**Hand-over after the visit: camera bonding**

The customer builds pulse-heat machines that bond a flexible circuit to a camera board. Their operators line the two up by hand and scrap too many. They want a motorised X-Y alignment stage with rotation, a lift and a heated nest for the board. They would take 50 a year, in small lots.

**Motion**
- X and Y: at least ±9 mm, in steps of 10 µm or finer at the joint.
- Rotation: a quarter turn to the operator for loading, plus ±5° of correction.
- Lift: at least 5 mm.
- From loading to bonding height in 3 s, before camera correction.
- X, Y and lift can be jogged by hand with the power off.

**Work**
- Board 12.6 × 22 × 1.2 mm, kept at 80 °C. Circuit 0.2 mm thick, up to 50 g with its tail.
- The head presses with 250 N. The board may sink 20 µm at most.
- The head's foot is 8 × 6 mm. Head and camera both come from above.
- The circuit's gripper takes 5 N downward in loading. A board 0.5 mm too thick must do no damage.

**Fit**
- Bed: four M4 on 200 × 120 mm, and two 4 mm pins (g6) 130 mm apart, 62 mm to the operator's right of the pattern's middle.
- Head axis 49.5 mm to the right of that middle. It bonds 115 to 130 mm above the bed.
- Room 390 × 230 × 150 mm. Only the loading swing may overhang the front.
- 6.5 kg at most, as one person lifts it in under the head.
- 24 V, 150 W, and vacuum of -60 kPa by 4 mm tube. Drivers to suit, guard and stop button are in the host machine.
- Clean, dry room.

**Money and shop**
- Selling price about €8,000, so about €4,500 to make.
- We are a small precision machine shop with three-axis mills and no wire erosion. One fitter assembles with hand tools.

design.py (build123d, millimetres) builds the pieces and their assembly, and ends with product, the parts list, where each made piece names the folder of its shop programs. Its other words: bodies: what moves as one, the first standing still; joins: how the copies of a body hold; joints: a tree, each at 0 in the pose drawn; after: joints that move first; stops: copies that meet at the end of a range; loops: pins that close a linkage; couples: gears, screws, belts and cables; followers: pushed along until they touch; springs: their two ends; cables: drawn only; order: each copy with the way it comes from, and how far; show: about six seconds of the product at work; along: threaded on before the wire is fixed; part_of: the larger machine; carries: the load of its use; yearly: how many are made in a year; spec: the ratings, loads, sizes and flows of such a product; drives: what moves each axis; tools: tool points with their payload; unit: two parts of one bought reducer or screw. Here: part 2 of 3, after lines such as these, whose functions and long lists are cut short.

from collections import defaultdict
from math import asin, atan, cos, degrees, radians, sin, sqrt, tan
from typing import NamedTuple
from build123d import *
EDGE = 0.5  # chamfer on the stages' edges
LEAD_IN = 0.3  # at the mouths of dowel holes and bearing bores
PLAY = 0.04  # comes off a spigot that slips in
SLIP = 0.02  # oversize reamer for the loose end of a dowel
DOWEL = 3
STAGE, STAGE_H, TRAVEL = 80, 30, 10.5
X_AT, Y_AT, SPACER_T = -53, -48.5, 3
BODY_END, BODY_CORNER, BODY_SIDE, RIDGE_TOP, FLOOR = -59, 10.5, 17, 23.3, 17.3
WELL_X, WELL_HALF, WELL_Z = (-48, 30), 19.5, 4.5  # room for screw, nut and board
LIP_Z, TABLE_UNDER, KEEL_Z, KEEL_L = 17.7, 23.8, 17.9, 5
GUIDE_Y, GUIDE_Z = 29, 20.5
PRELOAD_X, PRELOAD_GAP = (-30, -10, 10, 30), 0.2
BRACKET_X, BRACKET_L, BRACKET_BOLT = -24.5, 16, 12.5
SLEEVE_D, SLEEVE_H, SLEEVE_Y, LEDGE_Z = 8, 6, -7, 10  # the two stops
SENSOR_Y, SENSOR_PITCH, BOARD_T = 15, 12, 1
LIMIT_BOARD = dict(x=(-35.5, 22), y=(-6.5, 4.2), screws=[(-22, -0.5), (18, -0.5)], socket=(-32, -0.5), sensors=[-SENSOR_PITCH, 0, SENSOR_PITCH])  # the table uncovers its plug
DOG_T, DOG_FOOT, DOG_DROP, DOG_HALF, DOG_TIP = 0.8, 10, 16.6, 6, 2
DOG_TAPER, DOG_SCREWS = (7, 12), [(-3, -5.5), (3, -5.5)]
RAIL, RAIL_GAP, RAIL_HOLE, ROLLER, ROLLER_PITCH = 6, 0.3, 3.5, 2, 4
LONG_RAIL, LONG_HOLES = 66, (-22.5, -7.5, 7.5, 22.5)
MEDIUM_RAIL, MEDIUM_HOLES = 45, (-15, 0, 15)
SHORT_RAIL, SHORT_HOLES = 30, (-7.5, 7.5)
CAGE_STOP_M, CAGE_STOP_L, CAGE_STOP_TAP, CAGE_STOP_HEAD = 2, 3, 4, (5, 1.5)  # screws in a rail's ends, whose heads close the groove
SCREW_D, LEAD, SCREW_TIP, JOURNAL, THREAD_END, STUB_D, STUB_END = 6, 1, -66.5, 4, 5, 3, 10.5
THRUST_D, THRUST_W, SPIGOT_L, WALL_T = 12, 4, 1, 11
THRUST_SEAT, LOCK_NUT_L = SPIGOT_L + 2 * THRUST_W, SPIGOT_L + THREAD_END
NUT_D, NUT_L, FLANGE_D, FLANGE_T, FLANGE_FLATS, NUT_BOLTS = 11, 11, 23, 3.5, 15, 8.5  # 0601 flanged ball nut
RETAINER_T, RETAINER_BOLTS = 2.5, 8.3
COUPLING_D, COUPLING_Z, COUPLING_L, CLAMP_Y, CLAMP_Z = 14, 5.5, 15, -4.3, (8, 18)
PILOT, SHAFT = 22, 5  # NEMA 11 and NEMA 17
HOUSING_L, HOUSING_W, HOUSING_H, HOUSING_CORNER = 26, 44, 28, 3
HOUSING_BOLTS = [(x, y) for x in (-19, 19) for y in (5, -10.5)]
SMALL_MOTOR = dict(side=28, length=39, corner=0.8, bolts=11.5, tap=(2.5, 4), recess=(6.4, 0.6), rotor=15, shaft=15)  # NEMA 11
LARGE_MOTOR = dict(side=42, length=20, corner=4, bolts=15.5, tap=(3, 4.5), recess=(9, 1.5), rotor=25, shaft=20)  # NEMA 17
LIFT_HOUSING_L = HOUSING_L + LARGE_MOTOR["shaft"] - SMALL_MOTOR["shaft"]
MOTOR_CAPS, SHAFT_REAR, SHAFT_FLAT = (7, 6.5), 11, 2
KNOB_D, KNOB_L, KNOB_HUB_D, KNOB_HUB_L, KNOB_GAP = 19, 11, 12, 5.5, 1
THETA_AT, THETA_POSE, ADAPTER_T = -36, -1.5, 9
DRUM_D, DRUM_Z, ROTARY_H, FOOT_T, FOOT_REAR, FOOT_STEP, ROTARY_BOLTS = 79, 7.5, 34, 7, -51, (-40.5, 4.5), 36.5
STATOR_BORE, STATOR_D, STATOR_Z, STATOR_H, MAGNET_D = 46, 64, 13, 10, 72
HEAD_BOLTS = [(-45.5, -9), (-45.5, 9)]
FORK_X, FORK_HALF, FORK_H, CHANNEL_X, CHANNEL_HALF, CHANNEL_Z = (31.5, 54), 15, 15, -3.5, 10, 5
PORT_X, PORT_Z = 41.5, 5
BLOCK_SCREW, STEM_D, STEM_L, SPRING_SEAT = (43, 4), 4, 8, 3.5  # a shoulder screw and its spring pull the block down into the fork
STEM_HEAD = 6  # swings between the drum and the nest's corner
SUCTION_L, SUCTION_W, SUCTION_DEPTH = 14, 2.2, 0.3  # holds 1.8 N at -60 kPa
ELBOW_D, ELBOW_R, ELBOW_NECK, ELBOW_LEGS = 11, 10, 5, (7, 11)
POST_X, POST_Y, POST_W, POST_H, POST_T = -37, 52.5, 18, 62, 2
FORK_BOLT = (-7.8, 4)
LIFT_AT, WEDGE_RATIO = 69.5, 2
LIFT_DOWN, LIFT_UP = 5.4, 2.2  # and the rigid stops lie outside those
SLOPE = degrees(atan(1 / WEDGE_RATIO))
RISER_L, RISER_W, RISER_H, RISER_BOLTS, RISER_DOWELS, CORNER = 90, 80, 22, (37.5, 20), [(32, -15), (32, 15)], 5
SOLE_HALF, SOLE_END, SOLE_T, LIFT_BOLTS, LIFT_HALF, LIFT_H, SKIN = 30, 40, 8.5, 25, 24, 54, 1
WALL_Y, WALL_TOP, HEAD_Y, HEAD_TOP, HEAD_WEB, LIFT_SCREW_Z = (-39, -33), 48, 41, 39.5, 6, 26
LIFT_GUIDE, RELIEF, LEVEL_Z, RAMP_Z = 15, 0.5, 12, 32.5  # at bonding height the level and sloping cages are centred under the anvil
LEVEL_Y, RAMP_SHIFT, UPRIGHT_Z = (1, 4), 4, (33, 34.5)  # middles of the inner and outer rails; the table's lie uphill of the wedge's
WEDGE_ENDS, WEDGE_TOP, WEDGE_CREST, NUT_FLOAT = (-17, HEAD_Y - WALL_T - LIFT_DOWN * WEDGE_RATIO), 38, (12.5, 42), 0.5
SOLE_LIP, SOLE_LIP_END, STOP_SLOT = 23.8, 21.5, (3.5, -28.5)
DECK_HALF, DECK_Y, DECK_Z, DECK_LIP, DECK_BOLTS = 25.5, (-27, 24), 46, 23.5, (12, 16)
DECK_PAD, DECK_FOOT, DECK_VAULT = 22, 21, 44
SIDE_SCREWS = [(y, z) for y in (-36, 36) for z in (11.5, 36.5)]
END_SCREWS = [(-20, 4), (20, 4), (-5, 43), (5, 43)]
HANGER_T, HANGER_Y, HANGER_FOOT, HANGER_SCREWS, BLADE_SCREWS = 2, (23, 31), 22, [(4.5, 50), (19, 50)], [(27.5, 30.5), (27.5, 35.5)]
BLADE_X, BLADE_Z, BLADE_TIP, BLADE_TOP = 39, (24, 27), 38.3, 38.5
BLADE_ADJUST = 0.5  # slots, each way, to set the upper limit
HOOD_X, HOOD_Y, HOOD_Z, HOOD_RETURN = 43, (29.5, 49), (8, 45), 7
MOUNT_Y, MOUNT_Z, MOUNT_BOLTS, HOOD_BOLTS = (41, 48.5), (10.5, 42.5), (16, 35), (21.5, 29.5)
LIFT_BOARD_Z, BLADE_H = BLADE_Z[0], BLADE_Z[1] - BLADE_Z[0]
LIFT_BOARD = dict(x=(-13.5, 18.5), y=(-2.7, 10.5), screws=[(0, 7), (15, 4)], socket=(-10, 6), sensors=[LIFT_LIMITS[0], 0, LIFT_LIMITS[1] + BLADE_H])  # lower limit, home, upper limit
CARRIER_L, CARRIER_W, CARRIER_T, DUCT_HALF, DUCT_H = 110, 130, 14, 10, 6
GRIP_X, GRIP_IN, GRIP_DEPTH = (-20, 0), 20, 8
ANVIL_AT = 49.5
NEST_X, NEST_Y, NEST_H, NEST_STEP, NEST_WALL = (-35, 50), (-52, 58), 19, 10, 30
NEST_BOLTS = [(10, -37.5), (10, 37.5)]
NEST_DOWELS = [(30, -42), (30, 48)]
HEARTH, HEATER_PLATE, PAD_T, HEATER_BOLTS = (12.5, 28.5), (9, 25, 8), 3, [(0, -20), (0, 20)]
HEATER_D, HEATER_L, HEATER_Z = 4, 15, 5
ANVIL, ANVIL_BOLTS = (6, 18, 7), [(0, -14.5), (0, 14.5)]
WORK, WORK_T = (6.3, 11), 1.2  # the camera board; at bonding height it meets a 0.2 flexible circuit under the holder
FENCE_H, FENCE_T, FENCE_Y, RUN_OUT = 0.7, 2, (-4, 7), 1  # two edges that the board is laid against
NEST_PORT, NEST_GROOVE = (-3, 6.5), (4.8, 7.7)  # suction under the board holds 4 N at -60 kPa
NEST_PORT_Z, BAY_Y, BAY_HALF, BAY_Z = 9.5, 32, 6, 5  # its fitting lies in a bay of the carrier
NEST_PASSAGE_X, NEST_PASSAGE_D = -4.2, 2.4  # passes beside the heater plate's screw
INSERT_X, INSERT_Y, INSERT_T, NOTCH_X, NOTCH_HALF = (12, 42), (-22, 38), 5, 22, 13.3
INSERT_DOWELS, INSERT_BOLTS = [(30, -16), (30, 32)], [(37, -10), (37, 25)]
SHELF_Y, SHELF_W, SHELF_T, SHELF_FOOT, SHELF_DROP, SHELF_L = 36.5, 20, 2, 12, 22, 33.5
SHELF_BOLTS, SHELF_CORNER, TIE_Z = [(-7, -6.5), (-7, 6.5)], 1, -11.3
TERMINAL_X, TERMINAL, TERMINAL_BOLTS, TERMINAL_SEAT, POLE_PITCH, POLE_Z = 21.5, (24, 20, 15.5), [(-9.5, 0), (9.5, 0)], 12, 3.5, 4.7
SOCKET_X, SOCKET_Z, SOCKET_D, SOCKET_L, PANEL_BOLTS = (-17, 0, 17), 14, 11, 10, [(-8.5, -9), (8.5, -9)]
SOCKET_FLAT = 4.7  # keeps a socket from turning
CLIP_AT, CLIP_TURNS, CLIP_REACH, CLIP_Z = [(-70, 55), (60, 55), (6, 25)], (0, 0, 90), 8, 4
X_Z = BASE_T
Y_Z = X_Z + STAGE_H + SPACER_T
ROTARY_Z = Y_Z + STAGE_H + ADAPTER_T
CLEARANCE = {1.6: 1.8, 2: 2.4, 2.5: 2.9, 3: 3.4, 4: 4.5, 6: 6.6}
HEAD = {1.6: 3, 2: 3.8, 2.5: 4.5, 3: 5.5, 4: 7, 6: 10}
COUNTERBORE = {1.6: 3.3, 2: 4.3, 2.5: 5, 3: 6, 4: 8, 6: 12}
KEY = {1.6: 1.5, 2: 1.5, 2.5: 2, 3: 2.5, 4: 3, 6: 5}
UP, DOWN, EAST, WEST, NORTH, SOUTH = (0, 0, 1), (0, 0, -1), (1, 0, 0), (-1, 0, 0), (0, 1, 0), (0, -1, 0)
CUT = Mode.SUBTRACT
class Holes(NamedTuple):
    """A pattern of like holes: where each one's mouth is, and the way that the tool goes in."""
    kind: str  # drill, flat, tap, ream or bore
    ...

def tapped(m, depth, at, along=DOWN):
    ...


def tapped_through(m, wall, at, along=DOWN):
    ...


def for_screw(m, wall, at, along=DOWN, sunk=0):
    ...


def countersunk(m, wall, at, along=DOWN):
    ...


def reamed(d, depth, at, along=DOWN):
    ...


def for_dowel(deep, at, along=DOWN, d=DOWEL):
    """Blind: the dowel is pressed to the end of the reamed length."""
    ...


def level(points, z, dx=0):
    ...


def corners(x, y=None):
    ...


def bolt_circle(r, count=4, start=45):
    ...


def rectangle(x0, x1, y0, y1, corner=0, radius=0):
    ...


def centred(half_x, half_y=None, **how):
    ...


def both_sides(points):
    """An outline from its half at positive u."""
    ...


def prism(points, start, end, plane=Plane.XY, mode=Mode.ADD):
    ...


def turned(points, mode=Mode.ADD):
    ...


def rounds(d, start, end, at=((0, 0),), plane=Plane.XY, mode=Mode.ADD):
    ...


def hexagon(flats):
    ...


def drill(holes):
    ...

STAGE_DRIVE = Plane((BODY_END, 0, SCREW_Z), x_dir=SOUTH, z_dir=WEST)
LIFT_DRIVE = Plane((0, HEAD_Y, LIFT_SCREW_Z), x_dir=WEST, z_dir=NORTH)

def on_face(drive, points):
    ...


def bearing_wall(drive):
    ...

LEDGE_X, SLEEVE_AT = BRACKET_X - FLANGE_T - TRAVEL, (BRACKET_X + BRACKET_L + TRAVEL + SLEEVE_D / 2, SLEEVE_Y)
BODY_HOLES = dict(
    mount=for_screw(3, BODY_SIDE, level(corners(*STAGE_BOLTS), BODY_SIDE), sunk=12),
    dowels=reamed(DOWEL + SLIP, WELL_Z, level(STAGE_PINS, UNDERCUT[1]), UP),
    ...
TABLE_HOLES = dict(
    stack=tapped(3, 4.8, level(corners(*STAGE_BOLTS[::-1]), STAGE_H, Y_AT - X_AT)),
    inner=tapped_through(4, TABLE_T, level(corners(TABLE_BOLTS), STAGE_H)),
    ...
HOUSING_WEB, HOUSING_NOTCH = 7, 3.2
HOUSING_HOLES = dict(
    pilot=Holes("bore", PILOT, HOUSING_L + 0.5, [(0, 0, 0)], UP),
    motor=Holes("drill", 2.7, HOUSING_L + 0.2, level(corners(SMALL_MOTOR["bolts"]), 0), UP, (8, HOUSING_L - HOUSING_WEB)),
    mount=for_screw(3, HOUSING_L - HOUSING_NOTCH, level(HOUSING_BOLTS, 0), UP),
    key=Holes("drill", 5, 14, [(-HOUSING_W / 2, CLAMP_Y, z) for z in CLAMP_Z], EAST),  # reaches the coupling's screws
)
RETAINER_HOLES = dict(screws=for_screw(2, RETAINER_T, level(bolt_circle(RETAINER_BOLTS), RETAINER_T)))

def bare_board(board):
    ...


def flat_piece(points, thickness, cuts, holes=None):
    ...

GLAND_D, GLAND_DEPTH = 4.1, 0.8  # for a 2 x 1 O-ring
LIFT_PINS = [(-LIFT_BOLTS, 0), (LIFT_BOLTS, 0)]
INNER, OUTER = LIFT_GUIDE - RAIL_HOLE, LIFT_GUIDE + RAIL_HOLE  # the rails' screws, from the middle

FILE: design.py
RIB, CHEEK = LIFT_GUIDE - RAIL, LIFT_GUIDE + RAIL  # the rails' backs
LEVEL_SEAT, WEDGE_Z, SLOT_Z = LEVEL_Z - RAIL / 2, LEVEL_Z + RAIL / 2, 4.5
WALL_FEET, WALL_PINS = [(-4.6, -31.5), (4.6, -31.5)], [(-12, -36), (12, -36)]
HEAD_FEET, HEAD_PINS = [(-4.6, 33.5), (4.6, 33.5)], [(-12, 37.5), (12, 37.5)]
SOLE_HOLES = dict(
    mount=for_screw(3, SLOT_Z, level(corners(LIFT_BOLTS), SLOT_Z)),
    dowels=reamed(DOWEL + SLIP, SOLE_T, level(LIFT_PINS, 0), UP),
    rails=for_screw(3, LEVEL_SEAT, [(s * OUTER, LEVEL_Y[1] + y, 0) for s in (-1, 1) for y in MEDIUM_HOLES], UP, sunk=4.5),
    preload=tapped_through(2, SOLE_LIP - CHEEK, [(SOLE_LIP, LEVEL_Y[1] + y, LEVEL_Z) for y in MEDIUM_HOLES], WEST),
    wall=for_screw(4, SOLE_T, level(WALL_FEET, 0), UP, sunk=4.3),
    head=for_screw(4, SOLE_T, level(HEAD_FEET, 0), UP, sunk=4.3),
    wall_dowels=for_dowel(6.5, level(WALL_PINS, SOLE_T)),
    head_dowels=for_dowel(6.5, level(HEAD_PINS, SOLE_T)),
    cover=tapped(3, 5, [(x, WALL_Y[0], z) for x, z in END_SCREWS[:2]], NORTH),
)


def make_lift_base(holes=SOLE_HOLES):
    c, recess, start = 2, LIFT_HALF + SKIN + 1, LEVEL_Y[1] - MEDIUM_RAIL / 2
    with BuildPart() as piece:
        prism(both_sides([(recess, WALL_Y[0], 2.2), (recess + SKIN, -SOLE_END), (SOLE_HALF - c, -SOLE_END), (SOLE_HALF, c - SOLE_END), (SOLE_HALF, SOLE_END - c), (SOLE_HALF - c, SOLE_END)]), 0, SOLE_T)
        for s, back in ((-1, CHEEK), (1, CHEEK + PRELOAD_GAP)):
            prism([(s * SOLE_HALF, SOLE_T - EDGE), (s * SOLE_HALF, SOLE_T), (s * (SOLE_HALF - EDGE), SOLE_T)], -SOLE_END, SOLE_END, Plane.XZ, CUT)
            prism(rectangle(s * (LIFT_GUIDE + RAIL_GAP), s * back, start, start + MEDIUM_RAIL), SOLE_T, LEVEL_SEAT)  # seat of a fixed rail
            prism(rectangle(s * back, s * SOLE_LIP, start, SOLE_LIP_END), SOLE_T, WEDGE_Z - RELIEF)  # its lip
        for x, y in corners(LIFT_BOLTS):
            inner, outer = x - 3.1 * x / abs(x), 1.5 * x
            prism(rectangle(min(inner, outer), max(inner, outer), y - 3.1, y + 3.1, radius=3), SLOT_Z, SOLE_T, mode=CUT)
        drill(holes)
    return piece.part


WALL_WEB = WALL_Y[1] - WALL_Y[0]
WALL_HOLES = dict(
    rails=for_screw(3, WALL_WEB, [(s * INNER, WALL_Y[0], UPRIGHT_Z[0] + z) for s in (-1, 1) for z in SHORT_HOLES], NORTH, sunk=3.3),
    key=Holes("drill", 4, WALL_WEB, [(OUTER, WALL_Y[0], UPRIGHT_Z[1] + z) for z in SHORT_HOLES], NORTH),  # to tighten the preloaded rail
    cover=tapped(3, 5, [(x, WALL_Y[0], z) for x, z in END_SCREWS[2:]], NORTH),
    feet=tapped(4, 9, level(WALL_FEET, SOLE_T), UP),
    dowels=reamed(DOWEL + SLIP, 6, level(WALL_PINS, SOLE_T), UP),
    right=tapped(2.5, 5, [(LIFT_HALF, y, z) for y, z in SIDE_SCREWS[:2]], WEST),
    left=tapped(2.5, 5, [(-LIFT_HALF, y, z) for y, z in SIDE_SCREWS[:2]], EAST),
)


def make_lift_wall(holes=WALL_HOLES):  # a T in plan: its rib backs the upright rails and carries the wedge's thrust into the base
    (back, seat), stop = WALL_Y, WEDGE_ENDS[0] - FLANGE_T - LIFT_UP * WEDGE_RATIO
    with BuildPart() as piece:
        prism(both_sides([(LIFT_HALF, back), (LIFT_HALF, seat - RELIEF), (LIFT_GUIDE, seat - RELIEF), (LIFT_GUIDE, seat), (RIB, seat), (RIB, seat + RAIL - RELIEF)]), SOLE_T, WALL_TOP)
        prism(rectangle(RELIEF - RIB, RIB - RELIEF, seat, stop), SOLE_T, LIFT_SCREW_Z + FLANGE_D / 2)  # upper stop: the nut's flange meets it on both sides of the screw
        prism(rectangle(-STOP_SLOT[0], STOP_SLOT[0], STOP_SLOT[1], stop), SOLE_T, WALL_TOP, mode=CUT)
        drill(holes)
    return piece.part


LIFT_HOUSING_BOLTS = [(-19.4, 4), (19.4, 4)]
HEAD_HOLES = dict(
    **bearing_wall(LIFT_DRIVE),
    housing=for_screw(3, WALL_T, on_face(LIFT_DRIVE, level(LIFT_HOUSING_BOLTS, -WALL_T)), NORTH),
    feet=tapped(4, 9, level(HEAD_FEET, SOLE_T), UP),
    dowels=reamed(DOWEL + SLIP, 6, level(HEAD_PINS, SOLE_T), UP),
    right=tapped(2.5, 5, [(LIFT_HALF, y, z) for y, z in SIDE_SCREWS[2:]], WEST),
    left=tapped(2.5, 5, [(-LIFT_HALF, y, z) for y, z in SIDE_SCREWS[2:]], EAST),
)


def make_lift_head(holes=HEAD_HOLES):  # its inner face, round the screw, is the wedge's lower stop
    with BuildPart() as piece:
        prism(rectangle(-LIFT_HALF, LIFT_HALF, HEAD_Y - WALL_T, HEAD_Y), SOLE_T, HEAD_TOP)
        for s in (-1, 1):  # the ends of the wedge's rails and cages run in here
            prism(rectangle(s * (RIB - RELIEF), s * (LIFT_GUIDE + ROLLER - RAIL_GAP), HEAD_Y - WALL_T, HEAD_Y - HEAD_WEB), SOLE_T, HEAD_TOP, mode=CUT)
        drill(holes)
    return piece.part


MOUNT_MID = sum(MOUNT_Y) / 2
LIFT_HOUSING_HOLES = dict(
    pilot=Holes("bore", PILOT, LIFT_HOUSING_L + 0.5, [(0, 0, 0)], UP),
    mount=tapped(3, 10, level(LIFT_HOUSING_BOLTS, 0), UP),
    motor=for_screw(3, LIFT_HOUSING_L, level(corners(LARGE_MOTOR["bolts"]), 0), UP, sunk=4.5),  # into the NEMA 17's tapped face
    key=Holes("drill", 5, 16, [(-LIFT_HALF, CLAMP_Y, z) for z in CLAMP_Z], EAST),
    sensors=tapped(3, 6.5, [(-LIFT_HALF, z - LIFT_SCREW_Z, MOUNT_MID - HEAD_Y) for z in MOUNT_BOLTS], EAST),
)


def make_lift_housing(holes=LIFT_HOUSING_HOLES):
    with BuildPart() as piece:
        prism(centred(LIFT_HALF, LARGE_MOTOR["side"] / 2, corner=3), 0, LIFT_HOUSING_L)
        drill(holes)
    return piece.part


UPHILL, RAMP_NORMAL = Vector(0, cos(radians(SLOPE)), sin(radians(SLOPE))), Vector(0, -sin(radians(SLOPE)), cos(radians(SLOPE)))
RAMP = Plane((0, 0, RAMP_Z), x_dir=UPHILL, z_dir=RAMP_NORMAL)  # middle of the sloping guides


def on_ramp(y, above=0):
    """A point (y, z) so far above the seat of the wedge's sloping rails."""
    return y, RAMP_Z + y / WEDGE_RATIO + (above - RAIL / 2) / cos(radians(SLOPE))


WEDGE_HOLES = dict(
    nut=Holes("drill", NUT_D + NUT_FLOAT, WEDGE_ENDS[1] - WEDGE_ENDS[0] + 0.2, [(0, WEDGE_ENDS[0], LIFT_SCREW_Z)], NORTH),  # the nut lines up on the mounted screw, and is tightened last
    flange=tapped(3, 5.5, [(0, WEDGE_ENDS[0], LIFT_SCREW_Z + s * NUT_BOLTS) for s in (-1, 1)], NORTH),
    level=tapped(2, 4.7, [(s * INNER, LEVEL_Y[0] + y, WEDGE_Z) for s in (-1, 1) for y in MEDIUM_HOLES], UP),
    slope=tapped(2, 4.7, on_face(RAMP, [(x, s * INNER, -RAIL / 2) for s in (-1, 1) for x in MEDIUM_HOLES]), tuple(-RAMP_NORMAL)),
)


def make_wedge(holes=WEDGE_HOLES):
    (y0, y1), half, keel = WEDGE_ENDS, LIFT_GUIDE - RAIL_GAP, LEVEL_SEAT + RELIEF
    with BuildPart() as piece:
        prism([(y0, WEDGE_Z), (y1, WEDGE_Z), on_ramp(y1), on_ramp(y0)], -half, half, Plane.YZ)
        prism(rectangle(-RIB, RIB, y0, y1), keel, WEDGE_TOP)  # shoulder for all four rails
        prism(rectangle(-RIB, RIB, WEDGE_CREST[0], y1), WEDGE_TOP, WEDGE_CREST[1])
        drill(holes)
    return piece.part


DECK_PINS = [(0, -DECK_BOLTS[1]), (0, DECK_BOLTS[1])]
DECK_GRIPS = (21.5, 12.5, 6.5)  # metal between each sloping rail's seat and the heads of its three screws
DECK_SCREWS = [[(RAMP_SHIFT + x, s * OUTER, RAIL / 2 + grip) for s in (-1, 1)] for x, grip in zip(MEDIUM_HOLES, DECK_GRIPS)]
DECK_WELL, RAIL_THREAD = 8, 3.5
DECK_HOLES = dict(
    carrier=tapped(4, 12.5, level(corners(*DECK_BOLTS), LIFT_H)),
    dowels=for_dowel(6.5, level(DECK_PINS, LIFT_H)),
    upright=tapped(2, 4.7, [(s * OUTER, DECK_Y[0], UPRIGHT_Z[1] + z) for s in (-1, 1) for z in SHORT_HOLES], NORTH),
    wells=Holes("flat", COUNTERBORE[3], DECK_WELL, on_face(RAMP.offset(DECK_WELL), sum(DECK_SCREWS, [])), tuple(-RAMP_NORMAL)),
    **{f"slope_{k + 1}": for_screw(3, grip, on_face(RAMP, DECK_SCREWS[k]), tuple(-RAMP_NORMAL)) for k, grip in enumerate(DECK_GRIPS)},
    preload=tapped_through(2, DECK_LIP - CHEEK, on_face(RAMP, [(RAMP_SHIFT + x, -DECK_LIP, 0) for x in MEDIUM_HOLES]) + [(DECK_LIP, DECK_Y[0] - RAIL / 2, UPRIGHT_Z[1] + z) for z in SHORT_HOLES], WEST),
    hanger=tapped(2.5, 5, [(DECK_HALF, y, z) for y, z in HANGER_SCREWS], WEST),
)


def make_lift_table(holes=DECK_HOLES):  # lips outside its sloping and upright rails take the rollers' side thrust
    inside, (y0, y1), lip = LIFT_GUIDE + RAIL_GAP, DECK_Y, DECK_Y[0] - RAIL + RELIEF
    with BuildPart() as piece:
        prism([on_ramp(lip, RELIEF), on_ramp(y1, RELIEF), (y1, LIFT_H), (lip, LIFT_H)], -DECK_LIP, DECK_LIP, Plane.YZ)
        split(bisect_by=Plane.XY.offset(DECK_FOOT))
        prism(centred(DECK_HALF, DECK_PAD), DECK_Z, LIFT_H)
        for x0, x1, more in ((-CHEEK, CHEEK + PRELOAD_GAP, 0), (-inside, inside, RELIEF)):  # its own rails' seats, and room for the inner rails
            prism([(lip, 0), (y1, 0), on_ramp(y1, RAIL + more), on_ramp(y0 + more, RAIL + more), (y0 + more, LIFT_H), (lip, LIFT_H)], x0, x1, Plane.YZ, CUT)
        prism(rectangle(-RIB - RELIEF, RIB + RELIEF, y0, y1), 0, DECK_VAULT, mode=CUT)  # room for the wedge's rib and the nut
        drill(holes)
    return piece.part


def window(y):
    return [(y - 3, SOLE_T), (y - 3, SOLE_T + 9, 1), (y + 3, SOLE_T + 9, 1), (y + 3, SOLE_T)]


SIDE_OUTLINE = [(WALL_Y[0], SOLE_T), *window(-LIFT_BOLTS), *window(LIFT_BOLTS), (SOLE_END, SOLE_T), (SOLE_END, HEAD_TOP), (WALL_Y[0], HEAD_TOP)]
SIDE_CUTS = {CLEARANCE[2.5]: SIDE_SCREWS}
END_OUTLINE = rectangle(-LIFT_HALF - SKIN, LIFT_HALF + SKIN, 0.5, WALL_TOP)
END_CUTS = {CLEARANCE[3]: END_SCREWS}
HANGER_OUTLINE = [(0, DECK_Z + 0.5), (HANGER_Y[0], DECK_Z + 0.5, 2), (HANGER_Y[0], HANGER_FOOT), (HANGER_Y[1], HANGER_FOOT), (HANGER_Y[1], LIFT_H - 0.5), (0, LIFT_H - 0.5)]
HANGER_CUTS = {CLEARANCE[2.5]: HANGER_SCREWS}
HANGER_HOLES = dict(dog=tapped_through(2, HANGER_T, level(BLADE_SCREWS, HANGER_T)))


def make_side_cover():
    return flat_piece(SIDE_OUTLINE, SKIN, SIDE_CUTS)


def make_end_cover():
    return flat_piece(END_OUTLINE, SKIN, END_CUTS)


def make_dog_hanger(holes=HANGER_HOLES):
    return flat_piece(HANGER_OUTLINE, HANGER_T, HANGER_CUTS, holes)


BLADE_ROOT, BLADE_RELIEF, BLADE_BEND = DECK_HALF + HANGER_T, (3.1, 1.2), 1.5


def make_lift_dog():
    t, r, x0, x1, (y0, y1) = SKIN, BLADE_BEND, BLADE_ROOT, BLADE_X + SKIN / 2, HANGER_Y
    with BuildPart() as piece:
        prism([(x0, y1), (x0, y0, r + t), (x1, y0, r + t), (x1, BLADE_TIP), (x1 - t, BLADE_TIP), (x1 - t, y0 + t, r), (x0 + t, y0 + t, r), (x0 + t, y1)], *BLADE_Z)
        neck, shoulder = y0 + BLADE_RELIEF[0], BLADE_Z[1] + BLADE_RELIEF[1]
        prism([(neck, BLADE_Z[1]), (y1, BLADE_Z[1]), (y1, BLADE_TOP), (y0, BLADE_TOP), (y0, shoulder), (neck, shoulder)], x0, x0 + t, Plane.YZ)
        with BuildSketch(Plane.YZ.offset(x0)):
            with Locations(*BLADE_SCREWS):
                SlotCenterToCenter(2 * BLADE_ADJUST, CLEARANCE[2], rotation=90)
        extrude(amount=t, mode=CUT)
    return piece.part


LIFT_BOARD_AT = Plane((BLADE_X, MOUNT_Y[0], LIFT_BOARD_Z), x_dir=UP, z_dir=SOUTH)
MOUNT_HOLES = dict(
    board=tapped(2, 5, on_face(LIFT_BOARD_AT, LIFT_BOARD["screws"]), NORTH),
    mount=for_screw(3, HOOD_X - SKIN - LIFT_HALF, [(HOOD_X - SKIN, MOUNT_MID, z) for z in MOUNT_BOLTS], WEST, sunk=3.5),
    hood=tapped(2.5, 5, [(HOOD_X - SKIN, MOUNT_MID, z) for z in HOOD_BOLTS], WEST),
)


def make_sensor_block(holes=MOUNT_HOLES):
    with BuildPart() as piece:
        prism(rectangle(LIFT_HALF, HOOD_X - SKIN, *MOUNT_Y), *MOUNT_Z)
        drill(holes)
    return piece.part


def make_lift_board():
    return bare_board(LIFT_BOARD)


def make_sensor_hood():
    t, back, (z0, z1) = SKIN, HOOD_X - HOOD_RETURN, HOOD_Z
    with BuildPart() as piece:
        prism([(back, z0), (HOOD_X, z0, 2 * t), (HOOD_X, z1, 2 * t), (back, z1), (back, z1 - t), (HOOD_X - t, z1 - t, t), (HOOD_X - t, z0 + t, t), (back, z0 + t)], -HOOD_Y[1], -HOOD_Y[0], Plane.XZ)
        rounds(CLEARANCE[2.5], HOOD_X - t, HOOD_X, [(MOUNT_MID, z) for z in HOOD_BOLTS], Plane.YZ, CUT)
    return piece.part


# ---------------------------------------------------------------- Carrier and nest
NEST_SHIFT = ANVIL_AT - LIFT_AT
LEAD_DROP = NEST_SHIFT - HEARTH[0] + 2.5
BAY_X = NEST_SHIFT + NEST_PASSAGE_X
CARRIER_HOLES = dict(
    mount=for_screw(4, CARRIER_T, level(corners(*DECK_BOLTS), CARRIER_T), sunk=5),
    dowels=reamed(DOWEL + SLIP, CARRIER_T, level(DECK_PINS, CARRIER_T)),
    nest=tapped(6, 10, level(NEST_BOLTS, CARRIER_T, NEST_SHIFT)),
    nest_dowels=for_dowel(7, level(NEST_DOWELS, CARRIER_T, NEST_SHIFT)),
    heater=tapped(3, 6.5, level(HEATER_BOLTS, CARRIER_T, NEST_SHIFT)),
    leads=Holes("drill", 8, CARRIER_T - DUCT_H + 0.2, [(LEAD_DROP, 0, CARRIER_T)]),
    shelf=tapped_through(3, CARRIER_T, [(CARRIER_L / 2 + x, SHELF_Y + y, CARRIER_T) for x, y in SHELF_BOLTS]),
    front=tapped(3, 6, [(CARRIER_L / 2, y, CARRIER_T / 2) for y in (14, 49)], WEST),
    vacuum=Holes("drill", 1.5, CARRIER_T - NEST_PORT_Z + NEST_PASSAGE_D / 2, level([NEST_PORT], CARRIER_T, NEST_SHIFT), seat=(GLAND_D, GLAND_DEPTH)),
    port=tapped(3, 4.5, [(BAY_X, BAY_Y, NEST_PORT_Z)], SOUTH),
    passage=Holes("drill", NEST_PASSAGE_D, BAY_Y - NEST_PORT[1] + 0.8, [(BAY_X, BAY_Y, NEST_PORT_Z)], SOUTH),
)


def make_carrier(holes=CARRIER_HOLES):
    (x0, x1), edge, c = GRIP_X, CARRIER_W / 2, 3
    with BuildPart() as piece:
        prism(centred(CARRIER_L / 2, edge, corner=CORNER), 0, CARRIER_T)
        for s in (-1, 1):  # finger notches, to lift the nest off
            notch = [(x0 - c, edge), (x0, edge - c), (x0, edge - GRIP_IN, 5.2), (x1, edge - GRIP_IN, 5.2), (x1, edge - c), (x1 + c, edge)]
            prism([(p[0], s * p[1], *p[2:]) for p in notch], CARRIER_T - GRIP_DEPTH, CARRIER_T, mode=CUT)
        prism(rectangle(BAY_X - BAY_HALF, BAY_X + BAY_HALF, BAY_Y, edge + 5, radius=1.6), BAY_Z, CARRIER_T, mode=CUT)  # for the vacuum fitting
        prism(rectangle(LEAD_DROP - 6, CARRIER_L, -DUCT_HALF, DUCT_HALF, radius=6.5), 0, DUCT_H, mode=CUT)
        drill(holes)
    return piece.part


TAIL_DEPTH = 2.5
NEST_HOLES = dict(
    mount=for_screw(6, NEST_H, level(NEST_BOLTS, NEST_H), sunk=11.3),
    spare=tapped(3, 6, [*level([(40, -32), (40, 48), (-25, 48)], NEST_H), (-25, -32, NEST_STEP)]),
    magnet=Holes("flat", 8, TAIL_DEPTH, [(20, 47.5, NEST_H)]),
    pry=Holes("flat", 3, 2, [(19, -21.2, NEST_H)]),
    insert=tapped(1.6, 4, level(INSERT_BOLTS, NEST_H)),
    insert_dowels=for_dowel(5, level(INSERT_DOWELS, NEST_H)),
    dowels=reamed(DOWEL + SLIP, 5.5, level(NEST_DOWELS, 0), UP),
)


def make_nest_block(holes=NEST_HOLES):
    (x0, x1), (y0, y1), ledge = NEST_X, NEST_Y, 51.5
    with BuildPart() as piece:
        prism(rectangle(x0, x1, y0, y1, corner=CORNER), 0, NEST_H)
        prism([(x0, y0), (0, y0), (0, NEST_WALL, 2.2), (x0 + CORNER, NEST_WALL), (x0, NEST_WALL + CORNER)], NEST_STEP, NEST_H, mode=CUT)
        prism(rectangle(x0 - 10, x0 + 15, -22, 22, radius=5.2), NEST_STEP - 5, NEST_STEP, mode=CUT)  # clears the disc's fork
        prism(centred(*HEARTH, radius=4.2), 0, NEST_H, mode=CUT)
        prism(rectangle(-17.5, 0, ledge, y1 + 5, radius=1.6), NEST_H - 2, NEST_H, mode=CUT)  # bed of the flexible circuit's tail
        prism([(-10, y1), (-10, ledge, 1.6), (4.5, ledge), (19, 34.5, 1.6), (25, 41, 1.6), (8.5, y1)], NEST_H - TAIL_DEPTH, NEST_H, mode=CUT)
        drill(holes)
    return piece.part


INSERT_HOLES = dict(
    dowel=reamed(DOWEL + SLIP, INSERT_T, level(INSERT_DOWELS[1:], INSERT_T)),
    screws=for_screw(1.6, INSERT_T, level(INSERT_BOLTS, INSERT_T), sunk=3),
    pins=Holes("drill", 2, INSERT_T + 0.2, level([(24, -16), (24, 32), (36, 8)], INSERT_T)),
)


def make_nest_insert(holes=INSERT_HOLES):
    x0, c, (x, y) = INSERT_X[0], 2, INSERT_DOWELS[0]
    with BuildPart() as piece:
        prism(rectangle(*INSERT_X, *INSERT_Y, corner=c), 0, INSERT_T)
        prism([(x0, -NOTCH_HALF), (NOTCH_X, -NOTCH_HALF, 1.6), (NOTCH_X, NOTCH_HALF, 1.6), (x0 + c, NOTCH_HALF), (x0, NOTCH_HALF + c)], 0, INSERT_T, mode=CUT)
        prism(rectangle(x0, NOTCH_X + 1.2, -3.3, 3.3, radius=1.1), INSERT_T - 1, INSERT_T, mode=CUT)
        with BuildSketch():
            with Locations((x, y)):
                SlotOverall(DOWEL + 1, DOWEL + PLAY, rotation=90)
        extrude(amount=INSERT_T, mode=CUT)
        drill(holes)
    return piece.part


PAD_HOLES = dict(
    screws=for_screw(3, PAD_T, level(HEATER_BOLTS, PAD_T)),
    set_screw=Holes("drill", 4, PAD_T + 0.2, [(0, 0, PAD_T)]),  # clears the end of the heater's set screw
    vacuum=Holes("drill", 1.5, PAD_T + 0.2, level([NEST_PORT], PAD_T), seat=(GLAND_D, GLAND_DEPTH)),
)


def make_insulating_pad(holes=PAD_HOLES):
    with BuildPart() as piece:
        prism(centred(*HEATER_PLATE[:2], corner=1.5), 0, PAD_T)
        drill(holes)
    return piece.part


HEATER_HOLES = dict(
    mount=countersunk(3, HEATER_PLATE[2], level(HEATER_BOLTS, HEATER_PLATE[2])),
    anvil=tapped_through(2.5, HEATER_PLATE[2], level(ANVIL_BOLTS, HEATER_PLATE[2])),
    cartridge=reamed(HEATER_D, 2 * HEATER_PLATE[0], [(-HEATER_PLATE[0], 0, HEATER_Z)], EAST),
    set_screw=tapped(3, HEATER_Z - 0.3, [(0, 0, 0)], UP),
    vacuum=Holes("drill", 1.5, HEATER_PLATE[2] + 0.2, level([NEST_PORT], HEATER_PLATE[2]), seat=(GLAND_D, GLAND_DEPTH)),
)


def make_heater_plate(holes=HEATER_HOLES):
    with BuildPart() as piece:
        prism(centred(*HEATER_PLATE[:2], corner=1.5), 0, HEATER_PLATE[2])
        drill(holes)
    return piece.part


FENCE_TOP = ANVIL[2] + FENCE_H
RUN_OUTS = [(-WORK[0], RUN_OUT - WORK[0], FENCE_Y[0] - 3, WORK[1]), (-WORK[0] - RUN_OUT, WORK[0] + RUN_OUT, WORK[1] - RUN_OUT, WORK[1])]  # for the grinding wheel, along both fences
ANVIL_HOLES = dict(
    screws=for_screw(2.5, FENCE_TOP, level(ANVIL_BOLTS, FENCE_TOP), sunk=4.5 + FENCE_H),
    vacuum=Holes("drill", 1.5, ANVIL[2] + 0.2, level([NEST_PORT], ANVIL[2])),
)


def make_anvil(holes=ANVIL_HOLES, run_outs=RUN_OUTS, grinding_stock=0):
    (half, length, bed), (tip, arm), spine, r, c = ANVIL, NEST_GROOVE, NEST_PORT[0], SUCTION_W / 2, SUCTION_W / 2 - 0.05
    with BuildPart() as piece:
        prism(centred(half, length, corner=EDGE), 0, FENCE_TOP)
        prism(rectangle(-WORK[0] - FENCE_T, 0, *FENCE_Y), 0, FENCE_TOP)  # carries the side fence
        fillet([piece.edges().filter_by(Axis.Z).sort_by_distance((-half, y, 0))[0] for y in FENCE_Y], 2.1)
        prism(rectangle(-WORK[0], half, -length, WORK[1]), bed + grinding_stock, FENCE_TOP, mode=CUT)  # the board's bed
        for run_out in run_outs:
            prism(rectangle(*run_out, radius=RUN_OUT / 2 - 0.01), bed - SUCTION_DEPTH, FENCE_TOP, mode=CUT)
        groove = [(arm - r, spine + r), (arm - r, tip, c), (arm + r, tip, c), (arm + r, spine - r, c)]  # suction round the bond, which stays supported
        prism([(p[1], p[0], *p[2:]) for p in both_sides(groove)], bed - SUCTION_DEPTH, FENCE_TOP, mode=CUT)
        drill(holes)
    return piece.part


SHELF_HOLES = dict(
    mount=for_screw(3, SHELF_T, level(SHELF_BOLTS, 0)),
    terminal=tapped_through(2, SHELF_T, level(TERMINAL_BOLTS, SHELF_T - SHELF_DROP, TERMINAL_X)),
    tie=tapped_through(2, SHELF_T, [(0, 0, TIE_Z)], WEST),
)


def make_terminal_bracket(holes=SHELF_HOLES):
    t = SHELF_T
    with BuildPart() as piece:
        prism([(-SHELF_FOOT, 0), (0, 0, 2 * t), (0, t - SHELF_DROP, t), (SHELF_L, t - SHELF_DROP), (SHELF_L, -SHELF_DROP), (-t, -SHELF_DROP, 2 * t), (-t, -t, t), (-SHELF_FOOT, -t)], -SHELF_W / 2, SHELF_W / 2, Plane.XZ)
        fillet(piece.edges().filter_by(Axis.Z).group_by(Axis.X)[-1], SHELF_CORNER)
        drill(holes)
    return piece.part


# ---------------------------------------------------------------- Bought parts
def make_screw(kind, m, length):
    r, tip = m / 2, 0.12 * m
    head, key = {
        "cap": ([(r, 0), (HEAD[m] / 2, 0), (HEAD[m] / 2, 0.9 * m), (HEAD[m] / 2 - 0.1 * m, m), (0, m)], KEY[m]),
        "button": ([(r, 0), (0.95 * m, 0), (0.95 * m, 0.08 * m), (0.86 * m, 0.22 * m), (0.42 * m, 0.55 * m), (0, 0.55 * m)], 0.6 * m),
        "countersunk": ([(r, -0.62 * m), (1.12 * m, 0), (0, 0)], 0.65 * m),
        "set": ([(r, 0), (0, 0)], 0.5 * m),
    }[kind]
    with BuildPart() as piece:
        turned([(0, -length), (r - tip, -length), (r, tip - length), *head])
        prism(hexagon(key), head[-1][1] - (0.55 if kind == "cap" else 0.4) * m, head[-1][1], mode=CUT)
    return piece.part


def make_dowel(d, length):
    with BuildPart() as piece:
        rounds(d, 0, length)
        chamfer(piece.edges().filter_by(GeomType.CIRCLE), d / 10)
    return piece.part


def make_diamond_pin(d, length):
    """A round shank, and a head that bears on two narrow lands across x."""
    land = d / 8
    with BuildPart() as piece:
        add(make_dowel(d, length))
        for s in (-1, 1):
            prism([(s * land, d / 2), (s * 0.4 * d, 0), (s * land, -d / 2), (s * d, -d / 2), (s * d, d / 2)], 3 * length / 8, length, mode=CUT)
    return piece.part

def make_shoulder_screw():
    r, rim, top = STEM_D / 2, STEM_HEAD / 2, STEM_L + 3
    with BuildPart() as piece:
        turned([(0, -4), (1.2, -4), (1.5, -3.7), (1.5, 0), (r, 0), (r, STEM_L), (rim, STEM_L), (rim, top - LEAD_IN), (rim - LEAD_IN, top), (0, top)])
        prism(hexagon(2), top - 1.8, top, mode=CUT)
    return piece.part


def make_ring(bore, d, width):
    with BuildPart() as piece:
        turned(rectangle(bore / 2, d / 2, 0, width))
    return piece.part


def make_race(bore, d, width, inner):
    """One ring of a bearing."""
    split, mid, ridge = bore / 2 + (d - bore) / 5, width / 2, width / 5
    r, back = (split, bore / 2) if inner else (split + 0.04, d / 2)
    c = 0.3 if inner else -0.3
    with BuildPart() as piece:
        turned([(back, 0.3), (back + c, 0), (r, 0), (r, mid - ridge), (r + ridge, mid), (r, mid + ridge), (r, width), (back + c, width), (back, width - 0.3)])
    return piece.part


def make_rail(length, holes, hole_d):
    apex = ROLLER / sqrt(2)
    with BuildPart() as piece:
        prism([(RAIL_GAP, -RAIL / 2), (RAIL, -RAIL / 2), (RAIL, RAIL / 2), (RAIL_GAP, RAIL / 2), (RAIL_GAP, apex - RAIL_GAP), (apex, 0), (RAIL_GAP, RAIL_GAP - apex)], -length / 2, length / 2, Plane.YZ)
        chamfer(piece.edges().filter_by(Axis.X).filter_by(lambda e: abs(e.center().Z) > apex), LEAD_IN)
        drill(dict(screws=Holes("flat", hole_d, RAIL, [(x, RAIL_HOLE, RAIL / 2) for x in holes], seat=(4.2, 2.1))))
        drill({s: tapped(CAGE_STOP_M, CAGE_STOP_TAP, [(s * length / 2, RAIL / 2, 0)], (-s, 0, 0)) for s in (-1, 1)})
    return piece.part


def make_rail_end_screw():
    r, rim, top, c = CAGE_STOP_M / 2, CAGE_STOP_HEAD[0] / 2, CAGE_STOP_HEAD[1], LEAD_IN
    with BuildPart() as piece:
        turned([(0, -CAGE_STOP_L), (r - c, -CAGE_STOP_L), (r, c - CAGE_STOP_L), (r, 0), (rim, 0), (rim, top - c), (rim - c, top), (0, top)])
        prism(hexagon(KEY[CAGE_STOP_M]), top - 1, top, mode=CUT)
    return piece.part


def make_cage(count):
    half = count * ROLLER_PITCH / 2
    with BuildPart() as piece:
        prism(centred(half, 0.2), -2.5, 2.5)
        with Locations(*[Location(((k + 0.5) * ROLLER_PITCH - half, 0, 0), (45 if k % 2 else -45, 0, 0)) for k in range(count)]):
            Cylinder(ROLLER / 2 - 0.005, ROLLER - 0.05)
    return piece.part


def make_ball_screw():
    r, c = SCREW_D / 2, LEAD_IN
    with BuildPart() as piece:
        turned([(0, SCREW_TIP), (r - c, SCREW_TIP), (r, SCREW_TIP + c), (r, -THRUST_SEAT), (JOURNAL / 2, -THRUST_SEAT), (JOURNAL / 2, THREAD_END - c), (JOURNAL / 2 - c, THREAD_END),
                (STUB_D / 2, THREAD_END), (STUB_D / 2, STUB_END - c), (STUB_D / 2 - c, STUB_END), (0, STUB_END)])
    return piece.part


def make_ball_nut():
    with BuildPart() as piece:
        rounds(FLANGE_D, 0, FLANGE_T)
        prism(centred(FLANGE_D, FLANGE_FLATS / 2), 0, FLANGE_T, mode=Mode.INTERSECT)
        rounds(NUT_D - PLAY, -NUT_L, 0)
        rounds(SCREW_D + 0.06, -NUT_L, FLANGE_T, mode=CUT)
        rounds(CLEARANCE[3], 0, FLANGE_T, [(-NUT_BOLTS, 0), (NUT_BOLTS, 0)], mode=CUT)
    return piece.part


def make_lock_nut():
    with BuildPart() as piece:
        prism(hexagon(7), SPIGOT_L + RETAINER_T, LOCK_NUT_L)
        rounds(6.4, 0, SPIGOT_L + RETAINER_T)
        rounds(JOURNAL, 0, LOCK_NUT_L, mode=CUT)
    return piece.part


CLAMP_SEAT = -1.8


def make_coupling():
    z0, z1, mid, r = COUPLING_Z, COUPLING_Z + COUPLING_L, COUPLING_Z + COUPLING_L / 2, COUPLING_D / 2
    screws = [(CLAMP_Y, z) for z in CLAMP_Z]
    with BuildPart() as piece:
        turned([(STUB_D / 2, z0), (r, z0), (r, z1), (SHAFT / 2, z1), (SHAFT / 2, mid + 2.5), (SHAFT / 2 + 0.2, mid + 2.5), (SHAFT / 2 + 0.2, STUB_END), (STUB_D / 2, STUB_END)])  # relieved between its hubs
        for z, s in ((mid - 2, -1), (mid, 1), (mid + 2, -1)):  # flexure slits
            prism(rectangle(-r, r, min(s * r, -s * 3.5), max(s * r, -s * 3.5)), z - 0.2, z + 0.2, mode=CUT)
        for start, end in ((z0, mid - 2), (mid + 2, z1)):  # clamp slits
            prism(rectangle(-0.3, 0.3, -r, 0), start, end, mode=CUT)
        rounds(4.1, -r, CLAMP_SEAT, screws, Plane.YZ, CUT)
        rounds(2.2, CLAMP_SEAT, 0, screws, Plane.YZ, CUT)
        rounds(2, 0, r, screws, Plane.YZ, CUT)
    return piece.part


def make_stepper(side, length, corner, bolts, tap, recess, rotor, **_):
    """End caps and the stator with its eight wound poles."""
    half, z0, z1, yoke = side / 2, MOTOR_CAPS[0], length - MOTOR_CAPS[1], side / 2 - 2
    with BuildPart() as piece:
        prism(centred(half, corner=corner), 0, length)
        rounds(PILOT - PLAY, -2, 0)
        for z in (z0, z1):  # seams of the caps
            prism(centred(side), z - 0.15, z + 0.15, mode=CUT)
            prism(centred(half - 0.3, corner=corner), z - 0.15, z + 0.15)
        rounds(2 * yoke, z0 - 2.5, z1 + 2, mode=CUT)
        for k in range(8):
            pole = Plane.XY.rotated((0, 0, 45 * k))
            prism(rectangle(rotor / 2 + 0.2, yoke + 0.5, -side / 18, side / 18), z0, z1, pole)
            prism(rectangle(rotor / 2 + 1.2, yoke - 1, -side / 10, side / 10), z0 - 1.5, z1 + 1.5, pole)
        rounds(SHAFT + 0.04, -2, length, mode=CUT)
        rounds(tap[0], 0, tap[1], corners(bolts), mode=CUT)
        rounds(recess[0], length - 2, length, corners(bolts + recess[1]), mode=CUT)
        rounds(4, length - 2, length - 0.3, corners(bolts))  # heads of the tie screws
        if side == SMALL_MOTOR["side"]:
            prism(rectangle(-half - 1.8, -half, -12, -7), z1 + 0.5, length - 2.3)  # lead plug
        else:
            prism(rectangle(-half - 1.5, -half, -14, 14), z1 - 2.5, length - 0.5)  # connector plate
            prism(rectangle(-half - 5, -half, 2, 12), z1 - 2.5, z1 + 2)  # lead plug
    return piece.part


def make_stepper_rotor(length, rotor, shaft, **_):
    z0, z1 = MOTOR_CAPS[0], length - MOTOR_CAPS[1]
    mid = (z0 + z1) / 2
    with BuildPart() as piece:
        rounds(SHAFT - 0.01, -shaft, length + SHAFT_REAR)
        rounds(rotor, z0, mid - 1)  # two cups, their 50 teeth
        rounds(rotor, mid + 1, z1)
        rounds(rotor - 2, mid - 1, mid + 1)  # magnet
        prism(rectangle(-SHAFT, SHAFT, -SHAFT, -SHAFT_FLAT), length + KNOB_GAP, length + SHAFT_REAR, mode=CUT)
    return piece.part


def make_torque_stator():
    yoke = STATOR_BORE / 2 + 2.2
    with BuildPart() as piece:
        turned(rectangle(STATOR_BORE / 2, yoke, 0, STATOR_H))
        with Locations((0, 0, STATOR_H / 2)):
            with PolarLocations((yoke + STATOR_D / 2) / 2 - 0.3, 18):
                Box(STATOR_D / 2 - yoke + 0.4, 4, STATOR_H)  # teeth
                Box(4.4, 7.6, STATOR_H + 4)  # coils
    return piece.part


def make_magnet_ring():
    with BuildPart() as piece:
        turned(rectangle(MAGNET_D / 2 - 2, (MAGNET_D - PLAY) / 2, 0, STATOR_H))
        with Locations((0, 0, STATOR_H / 2)):
            with PolarLocations(STATOR_D / 2 + 1.4, 20):
                Box(2, 8, STATOR_H)
    return piece.part


def make_read_head():
    x, z = HEAD_BOLTS[0][0], FOOT_STEP[1]
    with BuildPart() as piece:
        prism(rectangle(x - 3, x + 3, -12, 12), z, z + 2)
        prism(rectangle(x, -32, -5, 5), z, z + 2.4)
        prism(rectangle(x - 3, x + 3, -6, 6), z, z + 14)
        rounds(CLEARANCE[2], z, z + 2, HEAD_BOLTS, mode=CUT)
    return piece.part


def make_home_fork():
    half, slot = 6.7, 2.5
    with BuildPart() as piece:
        prism(both_sides([(half, 0), (half, 12), (slot + 0.3, 12), (slot, 11), (slot, 5.3)]), -3, 3, Plane.YZ)
        prism(rectangle(-10.5, 0, -half, half, radius=2), 0, 3)
        rounds(CLEARANCE[2], 0, 3, [(FORK_BOLT[0], s * FORK_BOLT[1]) for s in (-1, 1)], mode=CUT)
    return piece.part


def make_slot_sensor():
    with BuildPart() as piece:
        prism(both_sides([(2.5, 0), (2.5, 4), (1, 4), (1, 1.2)]), -2, 2, Plane.YZ)
    return piece.part


def make_board_socket():
    with BuildPart() as piece:
        prism(rectangle(-2.6, 1.7, -3.5, 3.5), 0, 2.9)
        prism(rectangle(-4, 0, -3, 3), 0.3, 2.7)  # its keyed plug
    return piece.part


def make_elbow():
    start, turn = ELBOW_NECK, ELBOW_NECK + ELBOW_LEGS[0]
    mouth = -ELBOW_R - ELBOW_LEGS[1]
    with BuildPart() as piece:
        rounds(3, -3, 0)
        rounds(4.8, 0, start)
        rounds(ELBOW_D, start, turn)
        revolve(piece.faces().sort_by(Axis.Z)[-1], Axis((-ELBOW_R, 0, turn), SOUTH), 90)
        rounds(ELBOW_D, mouth, -ELBOW_R, [(0, turn + ELBOW_R)], Plane.YZ)
        rounds(1.5, -3, turn, mode=CUT)
        with BuildSketch(Plane.XY.offset(turn)):
            Circle(1.25)
        revolve(axis=Axis((-ELBOW_R, 0, turn), SOUTH), revolution_arc=90, mode=CUT)
        rounds(4, mouth, -ELBOW_R, [(0, turn + ELBOW_R)], Plane.YZ, CUT)  # push-in socket for 4 mm tube
        with Locations(Pos(0, 0, turn - 0.3), Location((-ELBOW_R - 0.3, 0, turn + ELBOW_R), (0, 90, 0))):
            add(make_ring(ELBOW_D - 0.4, ELBOW_D + 1, 0.2), mode=CUT)  # seams between the bend and its legs
    return piece.part


FITTING_L = 15


def make_straight_fitting():
    with BuildPart() as piece:
        turned([(0.75, -3), (1.5, -3), (1.5, 0), (3, 0), (4, 1), (4, FITTING_L - 2), (3, FITTING_L - 2), (3, FITTING_L - 1), (3.8, FITTING_L - 1), (3.8, FITTING_L), (2, FITTING_L), (2, 2), (0.75, 2)])
        prism(hexagon(1.6), 0, 2, mode=CUT)
    return piece.part


def make_o_ring():
    with BuildPart() as piece:
        Torus(1.5, 0.5)
    return piece.part


POLES = [(k - 1.5) * POLE_PITCH for k in range(4)]


def make_terminal_block():
    length, width, height = TERMINAL
    with BuildPart() as piece:
        prism(centred(length / 2, width / 2), 0, height)
        rounds(7.2, TERMINAL_SEAT, height, TERMINAL_BOLTS, mode=CUT)
        rounds(CLEARANCE[2], 0, height, TERMINAL_BOLTS, mode=CUT)
        rounds(2.2, height - 5, height, [(x, s * 5.5) for x in POLES for s in (-1, 1)], mode=CUT)
        for s in (-1, 1):
            rounds(3, s * 4, s * width / 2, [(x, POLE_Z) for x in POLES], Plane.XZ, CUT)
    return piece.part


TIE_T = 1


def make_tie_mount():
    half, low, top, high = 5, 5.5, 15, 5.5
    with BuildPart() as piece:
        prism([(-half, -4.5, 3), (half, -4.5, 3), (half, low + 2), (-half, low + 2)], 0, TIE_T)
        prism(both_sides([(half - TIE_T, high - TIE_T), (half - TIE_T, 0), (half, 0), (half, high, 0.6)]), -top, -low, Plane.XZ)
        for s in (-1, 1):
            prism(rectangle(min(s * 2.7, s * half), max(s * 2.7, s * half), low + 2.2, top - 2.2), 2, high, mode=CUT)
        rounds(2.2, 0, TIE_T, mode=CUT)
    return piece.part


def make_socket():
    r = SOCKET_D / 2
    with BuildPart() as piece:
        turned([(0, -SOCKET_L), (r, -SOCKET_L), (r, 0), (7, 0), (7, 1.5), (6, 1.5), (6, 6), (4.8, 6), (4.8, 1), (0, 1)])
        prism(rectangle(-r, r, SOCKET_FLAT, SOCKET_D), -SOCKET_L, 0, mode=CUT)
        prism(rectangle(-0.6, 0.6, 4, 5), 1, 6)  # key
        rounds(0.6, 1, 4.5, bolt_circle(3, 9, 30) + bolt_circle(1.1, 3, 30))
    return piece.part


def make_nut(m, flats, height):
    with BuildPart() as piece:
        prism(hexagon(flats), 0, height)
        rounds(m, 0, height, mode=CUT)
    return piece.part


def make_cable_clip():
    with BuildPart() as piece:
        prism(rectangle(-4, 4, -CLIP_REACH, 4), 0, 2)
        rounds(7.4, -4, 4, [(-CLIP_REACH, CLIP_Z)], Plane.YZ)
        rounds(5, -4, 4, [(-CLIP_REACH, CLIP_Z)], Plane.YZ, CUT)
        rounds(CLEARANCE[3], 0, 2, mode=CUT)
    return piece.part


def make_workpiece():
    with BuildPart() as piece:
        prism(centred(*WORK), 0, WORK_T)
        prism(rectangle(-5.3, -1.9, -0.2, 3.2), WORK_T, WORK_T + 1)
    return piece.part


# ---------------------------------------------------------------- Where each copy goes, in the order of assembly
PLACES, BODIES, JOINS, ORDER, FASTENERS = defaultdict(list), defaultdict(list, frame=[]), [], [], {}
STANDARD = {"cap": "ISO4762", "button": "ISO7380", "countersunk": "ISO10642", "set": "ISO4026"}
WAY_OUT = 120


def way(place, direction=UP):
    return [round(v, 5) for v in (place * Pos(*direction)).position - place.position]


def copy_of(piece, body, place):
    PLACES[piece].append(place)
    BODIES[body].append(name := f"{piece}-{len(PLACES[piece])}")
    return name


def put(steps, names, direction):
    steps.append({"put": list(names), "from": list(direction), "travel": WAY_OUT})
    return names


def fit(steps, piece, body, place, direction=None):
    return put(steps, [copy_of(piece, body, place)], direction or way(place))[0]


def fit_group(steps, name, group, direction=UP, path=None):
    steps.append({"group": name, "steps": group})
    steps.append({"put": ["@" + name], **({"path": path} if path else {"from": list(direction), "travel": WAY_OUT})})


def screws(steps, kind, m, length, body, frame, points, out=UP):
    name = f"M{m}x{length} {kind} screw"
    FASTENERS[name] = (kind, m, length)
    return put(steps, [copy_of(name, body, frame * Plane(p, z_dir=out).location) for p in points], way(frame, out))


def screws_in(steps, kind, m, length, body, frame, holes):
    along = Vector(holes.along)
    return screws(steps, kind, m, length, body, frame, [Vector(p) + along * holes.seat[1] for p in holes.at], tuple(-along))


def dowels(steps, size, body, host, frame, holes, kinds=("Dowel", "Diamond pin")):
    """Pressed into the bare host. A diamond pin's flanks face the round dowel or pilot, so that the pitch may stray."""
    along, names = Vector(holes.along), []
    for kind, p in zip(kinds, map(Vector, holes.at)):
        datum = Vector(holes.at[0]) if names else Vector(0, 0, p.Z)
        names.append(copy_of(f"{kind} {size}", body, frame * Plane(p + along * holes.depth, x_dir=p - datum, z_dir=-along).location))
    JOINS.extend([name, host, "press"] for name in put(steps, names, way(frame, tuple(-along))))


def seal(steps, body, frame, holes):
    fit(steps, "O-ring", body, frame * Pos(Vector(holes.at[0]) + Vector(holes.along) * GLAND_DEPTH / 2))


def plugs(steps, host, frame, *patterns):
    for h in patterns:
        place = frame * Plane(h.at[0], z_dir=h.along).location
        JOINS.append([fit(steps, f"Vacuum plug {h.d}", "holder", place, way(place, DOWN)), host, "glue"])


def sensor_board(steps, piece, layout, body, frame, axis):
    group = []
    board = fit(group, piece, body, frame)
    parts = [copy_of("Slot sensor", body, frame * Pos(x, 0, BOARD_T)) for x in layout["sensors"]] + [copy_of("Board socket", body, frame * Pos(*layout["socket"], BOARD_T))]
    JOINS.extend([part, board, "solder"] for part in put(group, parts, way(frame)))
    fit_group(steps, f"{axis} sensors", group, way(frame))
    screws(steps, "cap", 2, 5, body, frame, level(layout["screws"], BOARD_T))


def rails(steps, piece, body, frame, spread, shift, face, outer=False):
    """The inner or outer rails of two guides along the frame's x, laid on their host. face: the side that their counterbores look to."""
    places = [Plane((shift, s * spread, 0), x_dir=((s if outer else -s) * face, 0, 0), z_dir=(0, 0, face)).location for s in (-1, 1)]
    put(steps, [copy_of(piece, body, frame * place) for place in places], way(frame, (0, 0, face)))


def cages(steps, piece, body, frame, spread, shift, end=EAST):
    """Pushed in from the end, between rails that are already on their hosts."""
    put(steps, [copy_of(piece, body, frame * Pos(shift, s * spread, 0)) for s in (-1, 1)], way(frame, end))


def end_screws(steps, body, frame, spread, shift, length, end, outer=False):
    """Close one end of the inner or outer rails of two guides, so that the cages can't creep out."""
    across = spread + (RAIL if outer else -RAIL) / 2
    places = [Plane((shift + end[0] * length / 2, s * across, 0), z_dir=end).location for s in (-1, 1)]
    put(steps, [copy_of("Rail end screw", body, frame * place) for place in places], way(frame, end))


def rail_screws(steps, body, frame, across, holes, shift=0, face=1):
    screws(steps, "cap", 2, 8, body, frame, [(shift + x, s * across, face * (RAIL / 2 - 2.1)) for s in (-1, 1) for x in holes], (0, 0, face))


def screw_and_nut(steps, axis, carriage, drive, nut):
    put(steps, [copy_of("Ball screw", f"{axis} screw", drive), copy_of("Ball nut", carriage, nut)], way(nut))


def flange_screws(steps, carriage, nut):
    screws(steps, "cap", 3, 8, carriage, nut, [(s * NUT_BOLTS, 0, FLANGE_T) for s in (-1, 1)])


def screw_support(steps, axis, fixed, drive):
    turning = f"{axis} screw"
    for z in (-THRUST_SEAT, THRUST_W - THRUST_SEAT):
        put(steps, [copy_of("Screw bearing outer ring", fixed, drive * Pos(0, 0, z)), copy_of("Screw bearing inner ring", turning, drive * Pos(0, 0, z))], way(drive))
    fit(steps, "Bearing retainer", fixed, drive)
    screws_in(steps, "cap", 2, 6, fixed, drive, RETAINER_HOLES["screws"])
    fit(steps, "Lock nut", turning, drive * Pos(0, 0, -SPIGOT_L))
    coupling = fit(steps, "Coupling", turning, drive)
    JOINS.append([coupling, f"Ball screw-{len(PLACES['Ball screw'])}", "clamp"])
    return coupling


def stepper(steps, axis, fixed, drive, coupling, housing, length, name, motor, holes, screw):
    """The motor and its knob go onto the housing aside; the housing then goes over the retainer's rim."""
    face, turning = drive * Pos(0, 0, length), f"{axis} screw"
    fit(group := [], housing, fixed, drive)
    _, rotor = put(group, [copy_of(name, fixed, face), copy_of(f"{name} rotor", turning, face)], way(drive))
    JOINS.append([coupling, rotor, "clamp"])
    screws_in(group, "cap", motor["tap"][0], screw, fixed, drive, holes)
    knob = face * Pos(0, 0, motor["length"] + KNOB_GAP)
    fit(group, "Knob", turning, knob)
    screws(group, "set", 3, 4, turning, knob, [(0, -SHAFT_FLAT - 4, KNOB_HUB_L / 2)], SOUTH)
    fit_group(steps, f"{axis} motor", group, way(drive))


def clamp_coupling(steps, axis, drive):
    screws(steps, "cap", 2, 6, f"{axis} screw", drive, [(CLAMP_SEAT, CLAMP_Y, z) for z in CLAMP_Z], WEST)


def linear_stage(axis, fixed, frame):
    drive, nut = frame * STAGE_DRIVE.location, frame * STAGE_DRIVE.offset(BODY_END - BRACKET_X).location
    fit(ORDER, "Stage body", fixed, frame)
    screws_in(ORDER, "cap", 3, 12, fixed, frame, BODY_HOLES["mount"])
    sensor_board(ORDER, "Limit board", LIMIT_BOARD, fixed, frame * Pos(0, SENSOR_Y, WELL_Z), axis)
    fit(group := [], "Nut bracket", axis, nut)
    screw_and_nut(group, axis, axis, drive, nut)
    flange_screws(group, axis, nut)
    fit_group(ORDER, f"{axis} screw and nut", group, path=[way(frame, (STUB_END + WALL_T + EDGE, 0, 0)), [0, 0, WAY_OUT]])
    coupling = screw_support(ORDER, axis, fixed, drive)
    stepper(ORDER, axis, fixed, drive, coupling, "Motor housing", HOUSING_L, "Stepper", SMALL_MOTOR, HOUSING_HOLES["motor"], 10)
    screws(ORDER, "cap", 3, 30, fixed, drive, level(HOUSING_BOLTS, HOUSING_L - HOUSING_NOTCH))
    clamp_coupling(ORDER, axis, drive)
    fit(ORDER, "Stop sleeve", fixed, frame * Pos(*SLEEVE_AT, WELL_Z))
    screws(ORDER, "cap", 3, 10, fixed, frame, level([SLEEVE_AT], WELL_Z + SLEEVE_H))
    guides = frame * Pos(0, 0, GUIDE_Z)
    rails(ORDER, "Long rail", fixed, guides, GUIDE_Y, 0, 1)
    rail_screws(ORDER, fixed, guides, GUIDE_Y - RAIL_HOLE, LONG_HOLES)
    end_screws(ORDER, fixed, guides, GUIDE_Y, 0, LONG_RAIL, WEST)
    table = fit(group := [], "Stage table", axis, frame)
    dowels(group, "3x12", axis, table, frame, TABLE_HOLES["dowels"])
    rails(group, "Long tapped rail", axis, guides, GUIDE_Y, 0, -1, outer=True)
    screws_in(group, "cap", 3, 8, axis, frame, TABLE_HOLES["rails"])
    fit(group, "Stage dog", axis, dog := frame * Pos(0, SENSOR_Y, TABLE_UNDER), DOWN)
    screws(group, "cap", 2, 5, axis, dog, level(DOG_SCREWS, -DOG_T), DOWN)
    fit_group(ORDER, f"{axis} table", group)
    cages(ORDER, "Long roller cage", fixed, guides, GUIDE_Y, 0)
    end_screws(ORDER, fixed, guides, GUIDE_Y, 0, LONG_RAIL, EAST)
    screws(ORDER, "set", 3, 4, axis, frame, [(x, -GUIDE_Y - RAIL - 4, GUIDE_Z) for x in PRELOAD_X], SOUTH)
    screws_in(ORDER, "cap", 3, 8, axis, frame, TABLE_HOLES["bracket"])


X_STAGE, Y_STAGE = Pos(X_AT, 0, X_Z), Pos(Y_AT, 0, Y_Z) * Rot(0, 0, -90)
ADAPTER, ROTARY = Pos(Y_AT, 0, Y_Z + STAGE_H), Pos(THETA_AT, 0, ROTARY_Z)
ROTOR = ROTARY * Rot(0, 0, THETA_POSE)
DISC = ROTOR * Pos(0, 0, ROTARY_H)
ARM = DISC * Pos(0, 0, CHANNEL_Z)
ELBOW = ARM * Plane((PORT_X, -FORK_HALF, PORT_Z), x_dir=EAST, z_dir=SOUTH).location
POST = Plane((POST_X, POST_Y + POST_T, Y_Z + STAGE_H), x_dir=EAST, z_dir=SOUTH).location
